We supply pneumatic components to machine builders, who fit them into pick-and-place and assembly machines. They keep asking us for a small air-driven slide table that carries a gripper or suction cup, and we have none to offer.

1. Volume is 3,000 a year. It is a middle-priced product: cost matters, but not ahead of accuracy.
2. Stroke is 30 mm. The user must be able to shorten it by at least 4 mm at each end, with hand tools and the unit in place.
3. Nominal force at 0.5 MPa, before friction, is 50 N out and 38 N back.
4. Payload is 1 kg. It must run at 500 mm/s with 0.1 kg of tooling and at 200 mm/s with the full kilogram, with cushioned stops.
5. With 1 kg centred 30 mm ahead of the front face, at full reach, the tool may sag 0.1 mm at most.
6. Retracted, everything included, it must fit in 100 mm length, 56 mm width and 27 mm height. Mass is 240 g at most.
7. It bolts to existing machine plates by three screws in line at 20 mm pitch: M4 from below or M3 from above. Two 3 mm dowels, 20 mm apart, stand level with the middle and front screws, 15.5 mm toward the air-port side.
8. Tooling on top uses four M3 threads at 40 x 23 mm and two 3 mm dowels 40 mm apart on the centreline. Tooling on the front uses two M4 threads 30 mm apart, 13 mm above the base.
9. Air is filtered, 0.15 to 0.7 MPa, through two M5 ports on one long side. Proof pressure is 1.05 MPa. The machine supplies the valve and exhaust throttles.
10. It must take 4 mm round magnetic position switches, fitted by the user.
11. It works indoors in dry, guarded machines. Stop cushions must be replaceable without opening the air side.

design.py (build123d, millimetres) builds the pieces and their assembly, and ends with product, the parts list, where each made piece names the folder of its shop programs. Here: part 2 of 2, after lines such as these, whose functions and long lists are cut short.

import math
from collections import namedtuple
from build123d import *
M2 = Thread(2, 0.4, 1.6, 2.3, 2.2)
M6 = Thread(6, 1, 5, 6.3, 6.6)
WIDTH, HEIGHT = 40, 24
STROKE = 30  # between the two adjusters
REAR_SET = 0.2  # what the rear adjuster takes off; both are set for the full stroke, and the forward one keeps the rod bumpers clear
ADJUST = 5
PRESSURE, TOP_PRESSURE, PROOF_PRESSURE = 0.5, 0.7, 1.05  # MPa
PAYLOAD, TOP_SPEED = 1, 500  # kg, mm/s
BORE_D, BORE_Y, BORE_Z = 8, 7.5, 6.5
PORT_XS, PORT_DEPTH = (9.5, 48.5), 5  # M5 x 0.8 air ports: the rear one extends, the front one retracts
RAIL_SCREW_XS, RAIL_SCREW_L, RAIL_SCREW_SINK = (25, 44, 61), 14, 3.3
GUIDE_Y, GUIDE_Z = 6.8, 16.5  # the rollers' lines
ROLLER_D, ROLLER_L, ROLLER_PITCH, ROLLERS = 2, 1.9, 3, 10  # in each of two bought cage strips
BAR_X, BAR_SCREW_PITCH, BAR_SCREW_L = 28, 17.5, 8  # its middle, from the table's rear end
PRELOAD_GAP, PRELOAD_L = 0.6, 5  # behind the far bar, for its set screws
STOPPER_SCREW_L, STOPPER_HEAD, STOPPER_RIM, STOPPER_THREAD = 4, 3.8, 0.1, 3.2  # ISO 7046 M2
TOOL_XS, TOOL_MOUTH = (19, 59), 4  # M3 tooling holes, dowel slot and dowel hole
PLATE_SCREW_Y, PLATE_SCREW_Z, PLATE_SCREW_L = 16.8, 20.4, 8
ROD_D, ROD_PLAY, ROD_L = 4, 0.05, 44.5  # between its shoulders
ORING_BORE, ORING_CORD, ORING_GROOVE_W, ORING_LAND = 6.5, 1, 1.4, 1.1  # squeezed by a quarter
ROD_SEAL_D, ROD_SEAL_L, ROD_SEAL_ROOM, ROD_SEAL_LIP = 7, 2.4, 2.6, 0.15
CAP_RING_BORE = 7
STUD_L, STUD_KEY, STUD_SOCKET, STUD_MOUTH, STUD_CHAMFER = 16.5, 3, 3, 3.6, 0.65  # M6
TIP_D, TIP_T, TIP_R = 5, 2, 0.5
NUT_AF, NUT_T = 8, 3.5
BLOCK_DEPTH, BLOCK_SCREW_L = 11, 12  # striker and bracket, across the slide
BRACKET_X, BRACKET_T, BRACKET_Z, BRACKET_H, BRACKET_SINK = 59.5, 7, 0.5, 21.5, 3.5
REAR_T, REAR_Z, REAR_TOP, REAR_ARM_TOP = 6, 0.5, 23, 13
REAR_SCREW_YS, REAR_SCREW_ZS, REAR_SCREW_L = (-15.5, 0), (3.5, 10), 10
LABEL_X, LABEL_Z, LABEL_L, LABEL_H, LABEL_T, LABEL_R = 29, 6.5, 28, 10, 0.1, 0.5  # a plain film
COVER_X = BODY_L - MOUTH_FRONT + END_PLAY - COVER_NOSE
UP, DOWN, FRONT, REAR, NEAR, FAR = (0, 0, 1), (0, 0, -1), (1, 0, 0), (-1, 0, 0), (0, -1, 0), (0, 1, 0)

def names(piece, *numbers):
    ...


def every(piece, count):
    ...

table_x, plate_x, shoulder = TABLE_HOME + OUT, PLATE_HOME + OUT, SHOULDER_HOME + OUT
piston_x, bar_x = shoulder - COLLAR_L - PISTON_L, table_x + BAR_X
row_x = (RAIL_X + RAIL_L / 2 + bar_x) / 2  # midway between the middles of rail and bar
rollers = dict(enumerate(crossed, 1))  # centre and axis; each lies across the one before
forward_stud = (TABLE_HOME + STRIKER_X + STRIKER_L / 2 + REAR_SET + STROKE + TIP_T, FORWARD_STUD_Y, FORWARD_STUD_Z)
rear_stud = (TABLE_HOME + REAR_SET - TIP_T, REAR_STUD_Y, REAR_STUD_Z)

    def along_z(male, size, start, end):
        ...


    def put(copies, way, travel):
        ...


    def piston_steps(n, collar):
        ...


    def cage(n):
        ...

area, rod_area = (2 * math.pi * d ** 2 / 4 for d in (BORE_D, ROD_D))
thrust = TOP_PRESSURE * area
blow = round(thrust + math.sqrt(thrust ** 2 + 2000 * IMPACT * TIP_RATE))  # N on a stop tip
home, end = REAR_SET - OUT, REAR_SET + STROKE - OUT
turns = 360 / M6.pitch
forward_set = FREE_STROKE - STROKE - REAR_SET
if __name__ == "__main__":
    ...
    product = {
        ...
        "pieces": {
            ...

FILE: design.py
            "Rod seal": {"bought": f"pneumatic rod seal {ROD_D} x {ROD_SEAL_D} x {ROD_SEAL_L}, U-cup, NBR", "material": "rubber NBR", "finish": "black rubber", "grams": 0.06},
            "O-ring": {"bought": f"ORING {ORING_BORE}x{ORING_CORD}", "material": "rubber NBR"},
            "Cap O-ring": {"bought": f"ORING {CAP_RING_BORE}x{ORING_CORD}", "material": "rubber NBR"},
            "Circlip": {"bought": "bore circlip DIN 472 9 x 0.8, groove 9.4 x 0.9", "material": "spring steel", "finish": "blackened spring steel", "grams": 0.18},
            "Lock nut": {"bought": f"thin hexagon nut M6, {NUT_AF} across flats, {NUT_T} thick", "material": "steel", "finish": "zinc steel", "grams": 0.7,
                         "threads": [along_z(False, M6, 0, NUT_T)]},
            "Stopper screw": {"bought": f"countersunk screw ISO 7046 M2 x {STOPPER_SCREW_L}, cross recess", "material": "steel", "finish": "zinc steel", "grams": 0.12,
                              "threads": [along_z(True, M2, -STOPPER_RIM - (STOPPER_HEAD - M2.d) / 2, -STOPPER_SCREW_L)]},
            "Rail screw": {"bought": f"ISO4762 M3x{RAIL_SCREW_L}", "finish": "zinc steel"},
            "Block screw": {"bought": f"ISO4762 M3x{BLOCK_SCREW_L}", "finish": "zinc steel"},
            "Rear screw": {"bought": f"ISO4762 M3x{REAR_SCREW_L}", "finish": "zinc steel"},
            "Bar screw": {"bought": f"ISO7380 M2.5x{BAR_SCREW_L}", "finish": "zinc steel"},
            "Plate screw": {"bought": f"ISO4762 M2.5x{PLATE_SCREW_L}", "finish": "zinc steel"},
            "Preload screw": {"bought": f"ISO4026 M2.5x{PRELOAD_L}"},
            "Label": {"bought": f"self-adhesive polyester label {LABEL_L} x {LABEL_H}", "material": "PET", "finish": "white plastic", "grams": 0.04},
        },
        "bodies": {
            "body": ["Body-1"],
            "table": ["Table-1", "End plate-1", "End bumper-1", "Striker-1", "Piston spacer-1", "Magnet holder-1", "Magnet-1",
                      *every("Bar screw", 6), *every("Preload screw", 3), *every("Bar stopper", 4), *names("Stopper screw", 5, 6, 7, 8),
                      *[copy for piece in ("Guide bar", "Plate screw", "Block screw", "Rod", "Rod bumper", "Piston", "Piston seal", "Floating bush") for copy in every(piece, 2)]],
            "roller rows": every("Roller spacer", 2),
            **{f"roller {n}": [f"Roller-{n}"] for n in rollers},
            "forward stud": ["Stud-1", "Stop tip-1"],
            "rear stud": ["Stud-2", "Stop tip-2"],
            "forward nut": ["Lock nut-1"],
            "rear nut": ["Lock nut-2"],
        },
        "joins": [
            ["Label-1", "Body-1", "glue"],
            *[[f"Circlip-{n}", "Body-1", "snap"] for n in (1, 2, 3, 4)],
            *[[f"Rod bumper-{n}", f"Rod-{n}", "snap"] for n in (1, 2)],
            *[[f"Stop tip-{n}", f"Stud-{n}", "snap"] for n in (1, 2)],
            ["End bumper-1", "End plate-1", "snap"],
        ],
        "joints": [  # the slide runs between the studs as they are set; with both backed off it gains a millimetre
            {"name": "slide", "type": "slide", "on": "body", "moves": "table", "at": (row_x, 0, GUIDE_Z), "axis": FRONT, "range": (home, end)},
            {"name": "rollers", "type": "slide", "on": "body", "moves": "roller rows", "at": (row_x, 0, GUIDE_Z), "axis": FRONT, "range": (home / 2, end / 2)},
            *[{"name": f"roll {n}", "type": "hinge", "on": "roller rows", "moves": f"roller {n}", "at": at, "axis": axis} for n, (at, axis) in rollers.items()],
            {"name": "forward adjuster", "type": "screw", "on": "body", "moves": "forward stud", "at": forward_stud, "axis": FRONT, "pitch": M6.pitch,
             "range": ((forward_set - ADJUST) * turns, (BRACKET_X + BRACKET_T / 2 - forward_stud[0] + TIP_T) * turns), "comes_out": True,
             "after": {"slide": -ADJUST, "forward lock": ADJUST * turns}, "holds_by": ["Lock nut-1", "Forward bracket-1"]},
            {"name": "rear adjuster", "type": "screw", "on": "body", "moves": "rear stud", "at": rear_stud, "axis": REAR, "pitch": M6.pitch,
             "range": ((REAR_SET - ADJUST) * turns, (rear_stud[0] + REAR_T + TIP_T) * turns), "comes_out": True,
             "after": {"rear lock": ADJUST * turns}, "holds_by": ["Lock nut-2", "Rear stop plate-1"]},
            {"name": "forward lock", "type": "screw", "on": "forward stud", "moves": "forward nut", "at": forward_stud, "axis": FRONT, "pitch": M6.pitch,
             "range": (0, (forward_stud[0] + STUD_L - BRACKET_X - BRACKET_T / 2) * turns), "comes_out": True, "holds_by": ["Lock nut-1", "Forward bracket-1"]},
            {"name": "rear lock", "type": "screw", "on": "rear stud", "moves": "rear nut", "at": rear_stud, "axis": REAR, "pitch": M6.pitch,
             "range": (0, (STUD_L - rear_stud[0] - REAR_T) * turns), "comes_out": True, "holds_by": ["Lock nut-2", "Rear stop plate-1"]},
        ],
        "stops": [
            {"joint": "slide", "at": end, "between": ["Striker-1", "Stop tip-1"]},
            {"joint": "slide", "at": home, "between": ["Table-1", "Stop tip-2"]},
        ],
        "couples": [  # each roller rolls between bar and rail, so the rows travel half as far as the table
            {"follows": "rollers", "drive": "slide", "ratio": 0.5, "between": ["Roller-5", "Rail-1"], "friction": True, "planet": True},
            *[{"follows": f"roll {n}", "drive": "slide", "ratio": math.degrees(1 / ROLLER_D), "between": [f"Roller-{n}", f"Guide bar-{1 + (n > ROLLERS)}"],
               "friction": True, "planet": True} for n in rollers],
        ],
        # Supply: filtered air at 0.15 to 0.7 MPa from the machine's 5/2 valve, through the two M5 ports. The unit has no cable, board or brake.
        # Payload and speed are separate limits: together they stay within IMPACT, at which a tip gives 0.6 mm.
        # Both pistons drive, and the rating is that of the pair going out; the near one is named for both
        "drives": [{"joint": "slide", "by": ["Body-1", "Piston-1"], "rated": round(PRESSURE * area), "peak": round(thrust), "speed": TOP_SPEED, "brake": False}],
        "tools": [{"on": "Table-1", "at": (table_x + sum(TOOL_XS) / 2, 0, HEIGHT), "payload_kg": PAYLOAD}],
        "carries": [{"on": ["Table-1"], "newtons": 10}],
        "stands": False,
        "mounted": ["Body-1"],  # by its three mounting holes; the machine's guard keeps fingers from the stops and the end plate
        "part_of": "pick-and-place machine",
        "order": [
            {"put": ["Body-1"]},
            # Pistons and bushes take 0.2 N m from a key in their sockets, against a spanner on the rod's flats
            {"group": "near piston", "steps": piston_steps(1, ["Piston spacer-1"])},
            {"group": "far piston", "steps": piston_steps(2, ["Magnet holder-1", "Magnet-1"])},
            put(["@near piston"], REAR, 100),
            put(["@far piston"], REAR, 100),
            *[step for n in (1, 2) for step in (
                {"group": f"cover {n}", "steps": [{"put": [f"Rod cover-{n}"]}, put([f"O-ring-{n}"], REAR, 6), put([f"Rod seal-{n}"], FRONT, 6)]},
                put([f"@cover {n}"], FRONT, 50),  # over a sleeve on the rod's thread and flats
                {"group": f"cap {n}", "steps": [{"put": [f"Head cap-{n}"]}, put([f"Cap O-ring-{n}"], FRONT, 8)]},
                put([f"@cap {n}"], REAR, 15))],
            put(every("Seal support", 2), FRONT, 45),
            put(names("Circlip", 1, 2), FRONT, 40),  # with the rods pushed back, so that the lugs pass their thin ends
            put(names("Circlip", 3, 4), REAR, 10),
            put(every("Floating bush", 2), FRONT, 10),
            {"group": "rail", "steps": [{"put": ["Rail-1"]}, put(["Rail stopper-1"], FRONT, 10), put(names("Stopper screw", 1, 2), FRONT, 10)]},
            {"group": "guide", "steps": [  # greased and set off the body, where the bars' screws can be reached
                {"put": ["Table-1"]},
                put(every("Guide bar", 2), DOWN, 15),
                put(every("Bar screw", 6), DOWN, 15),  # the far three only snug
                put(names("Bar stopper", 1, 2), FRONT, 20),
                put(names("Stopper screw", 5, 6), FRONT, 20),
                put(every("Preload screw", 3), FAR, 10),
                put(["@rail"], DOWN, 15),  # a fixture holds it level with the bars
                *[put(cage(n), REAR, 55) for n in (1, 2)],  # then the preload is set and the far bar locked
                put(["Rail stopper-2", *names("Bar stopper", 3, 4)], REAR, 20),
                put(names("Stopper screw", 3, 4, 7, 8), REAR, 25),
                put(["End plate-1"], FRONT, 10),  # its tongue enters the table's channel
                put(every("Plate screw", 2), FRONT, 15),  # 0.6 N m: 1.2 kN each, against 0.2 kN each from the rods' leverage
                {"put": ["End bumper-1"], "path": [(-8, 0, 0), (0, 0, -15)]}]},
            put(["@guide"], UP, 30),  # with both rods drawn out to their bumpers; the end plate's slots drop over the bushes
            put(every("Rail screw", 3), DOWN, 20),
            put(["Striker-1", "Forward bracket-1"], NEAR, 15),
            put(every("Block screw", 4), NEAR, 20),
            put(["Rear stop plate-1"], REAR, 10),
            put(every("Rear screw", 4), REAR, 15),
            *[step for n, way in ((1, FRONT), (2, REAR)) for step in (
                {"group": f"stud {n}", "steps": [{"put": [f"Stud-{n}"]}, put([f"Stop tip-{n}"], (-way[0], 0, 0), 6)]},
                put([f"@stud {n}"], way, 50),
                put([f"Lock nut-{n}"], way, 40))],
            put(["Label-1"], NEAR, 15),
        ],
        "show": [
            {"move": {"slide": home}, "seconds": 1.2},
            {"move": {"slide": end}, "seconds": 1.2},
            {"move": {"slide": home}, "seconds": 0.6},
            {"move": {"slide": end}, "seconds": 0.6},
            {"move": {"slide": home}, "seconds": 1.2},
            {"move": {"slide": 0}, "seconds": 1.2},
        ],
        "spec": {
            "grams": 214,
            "size": [None, None, HEIGHT],
            "mates": [["Body-1", "M5"], ["Body-1", "M4"], ["Table-1", "M3"], ["End plate-1", "M4"]],
            "work": [{"drive": "slide", "by": "fluid", "out": "slide", "travel": STROKE, "newtons": round(PRESSURE * (area - rod_area)), "rated": round(PRESSURE * area)}],
            "loads": [{"joint": "slide", "newtons": round(thrust)}, {"in": "Body-1", "bar": 10 * PROOF_PRESSURE},
                      {"on": "Stud-1", "newtons": blow, "way": FRONT, "at": forward_stud}, {"on": "Stud-2", "newtons": blow, "way": REAR, "at": rear_stud}],
            "flows": [  # from each port through the near bore to the far piston
                {"of": "air", "bar": 10 * TOP_PRESSURE, "in": (PORT_XS[0], 1 - WIDTH / 2, BORE_Z), "out": (piston_x - 2, BORE_Y, BORE_Z), "bore": 1},
                {"of": "air", "bar": 10 * TOP_PRESSURE, "in": (PORT_XS[1], 1 - WIDTH / 2, BORE_Z), "out": (COVER_X - 1, BORE_Y, BORE_Z + 3), "bore": 1},
            ],
        },
    }
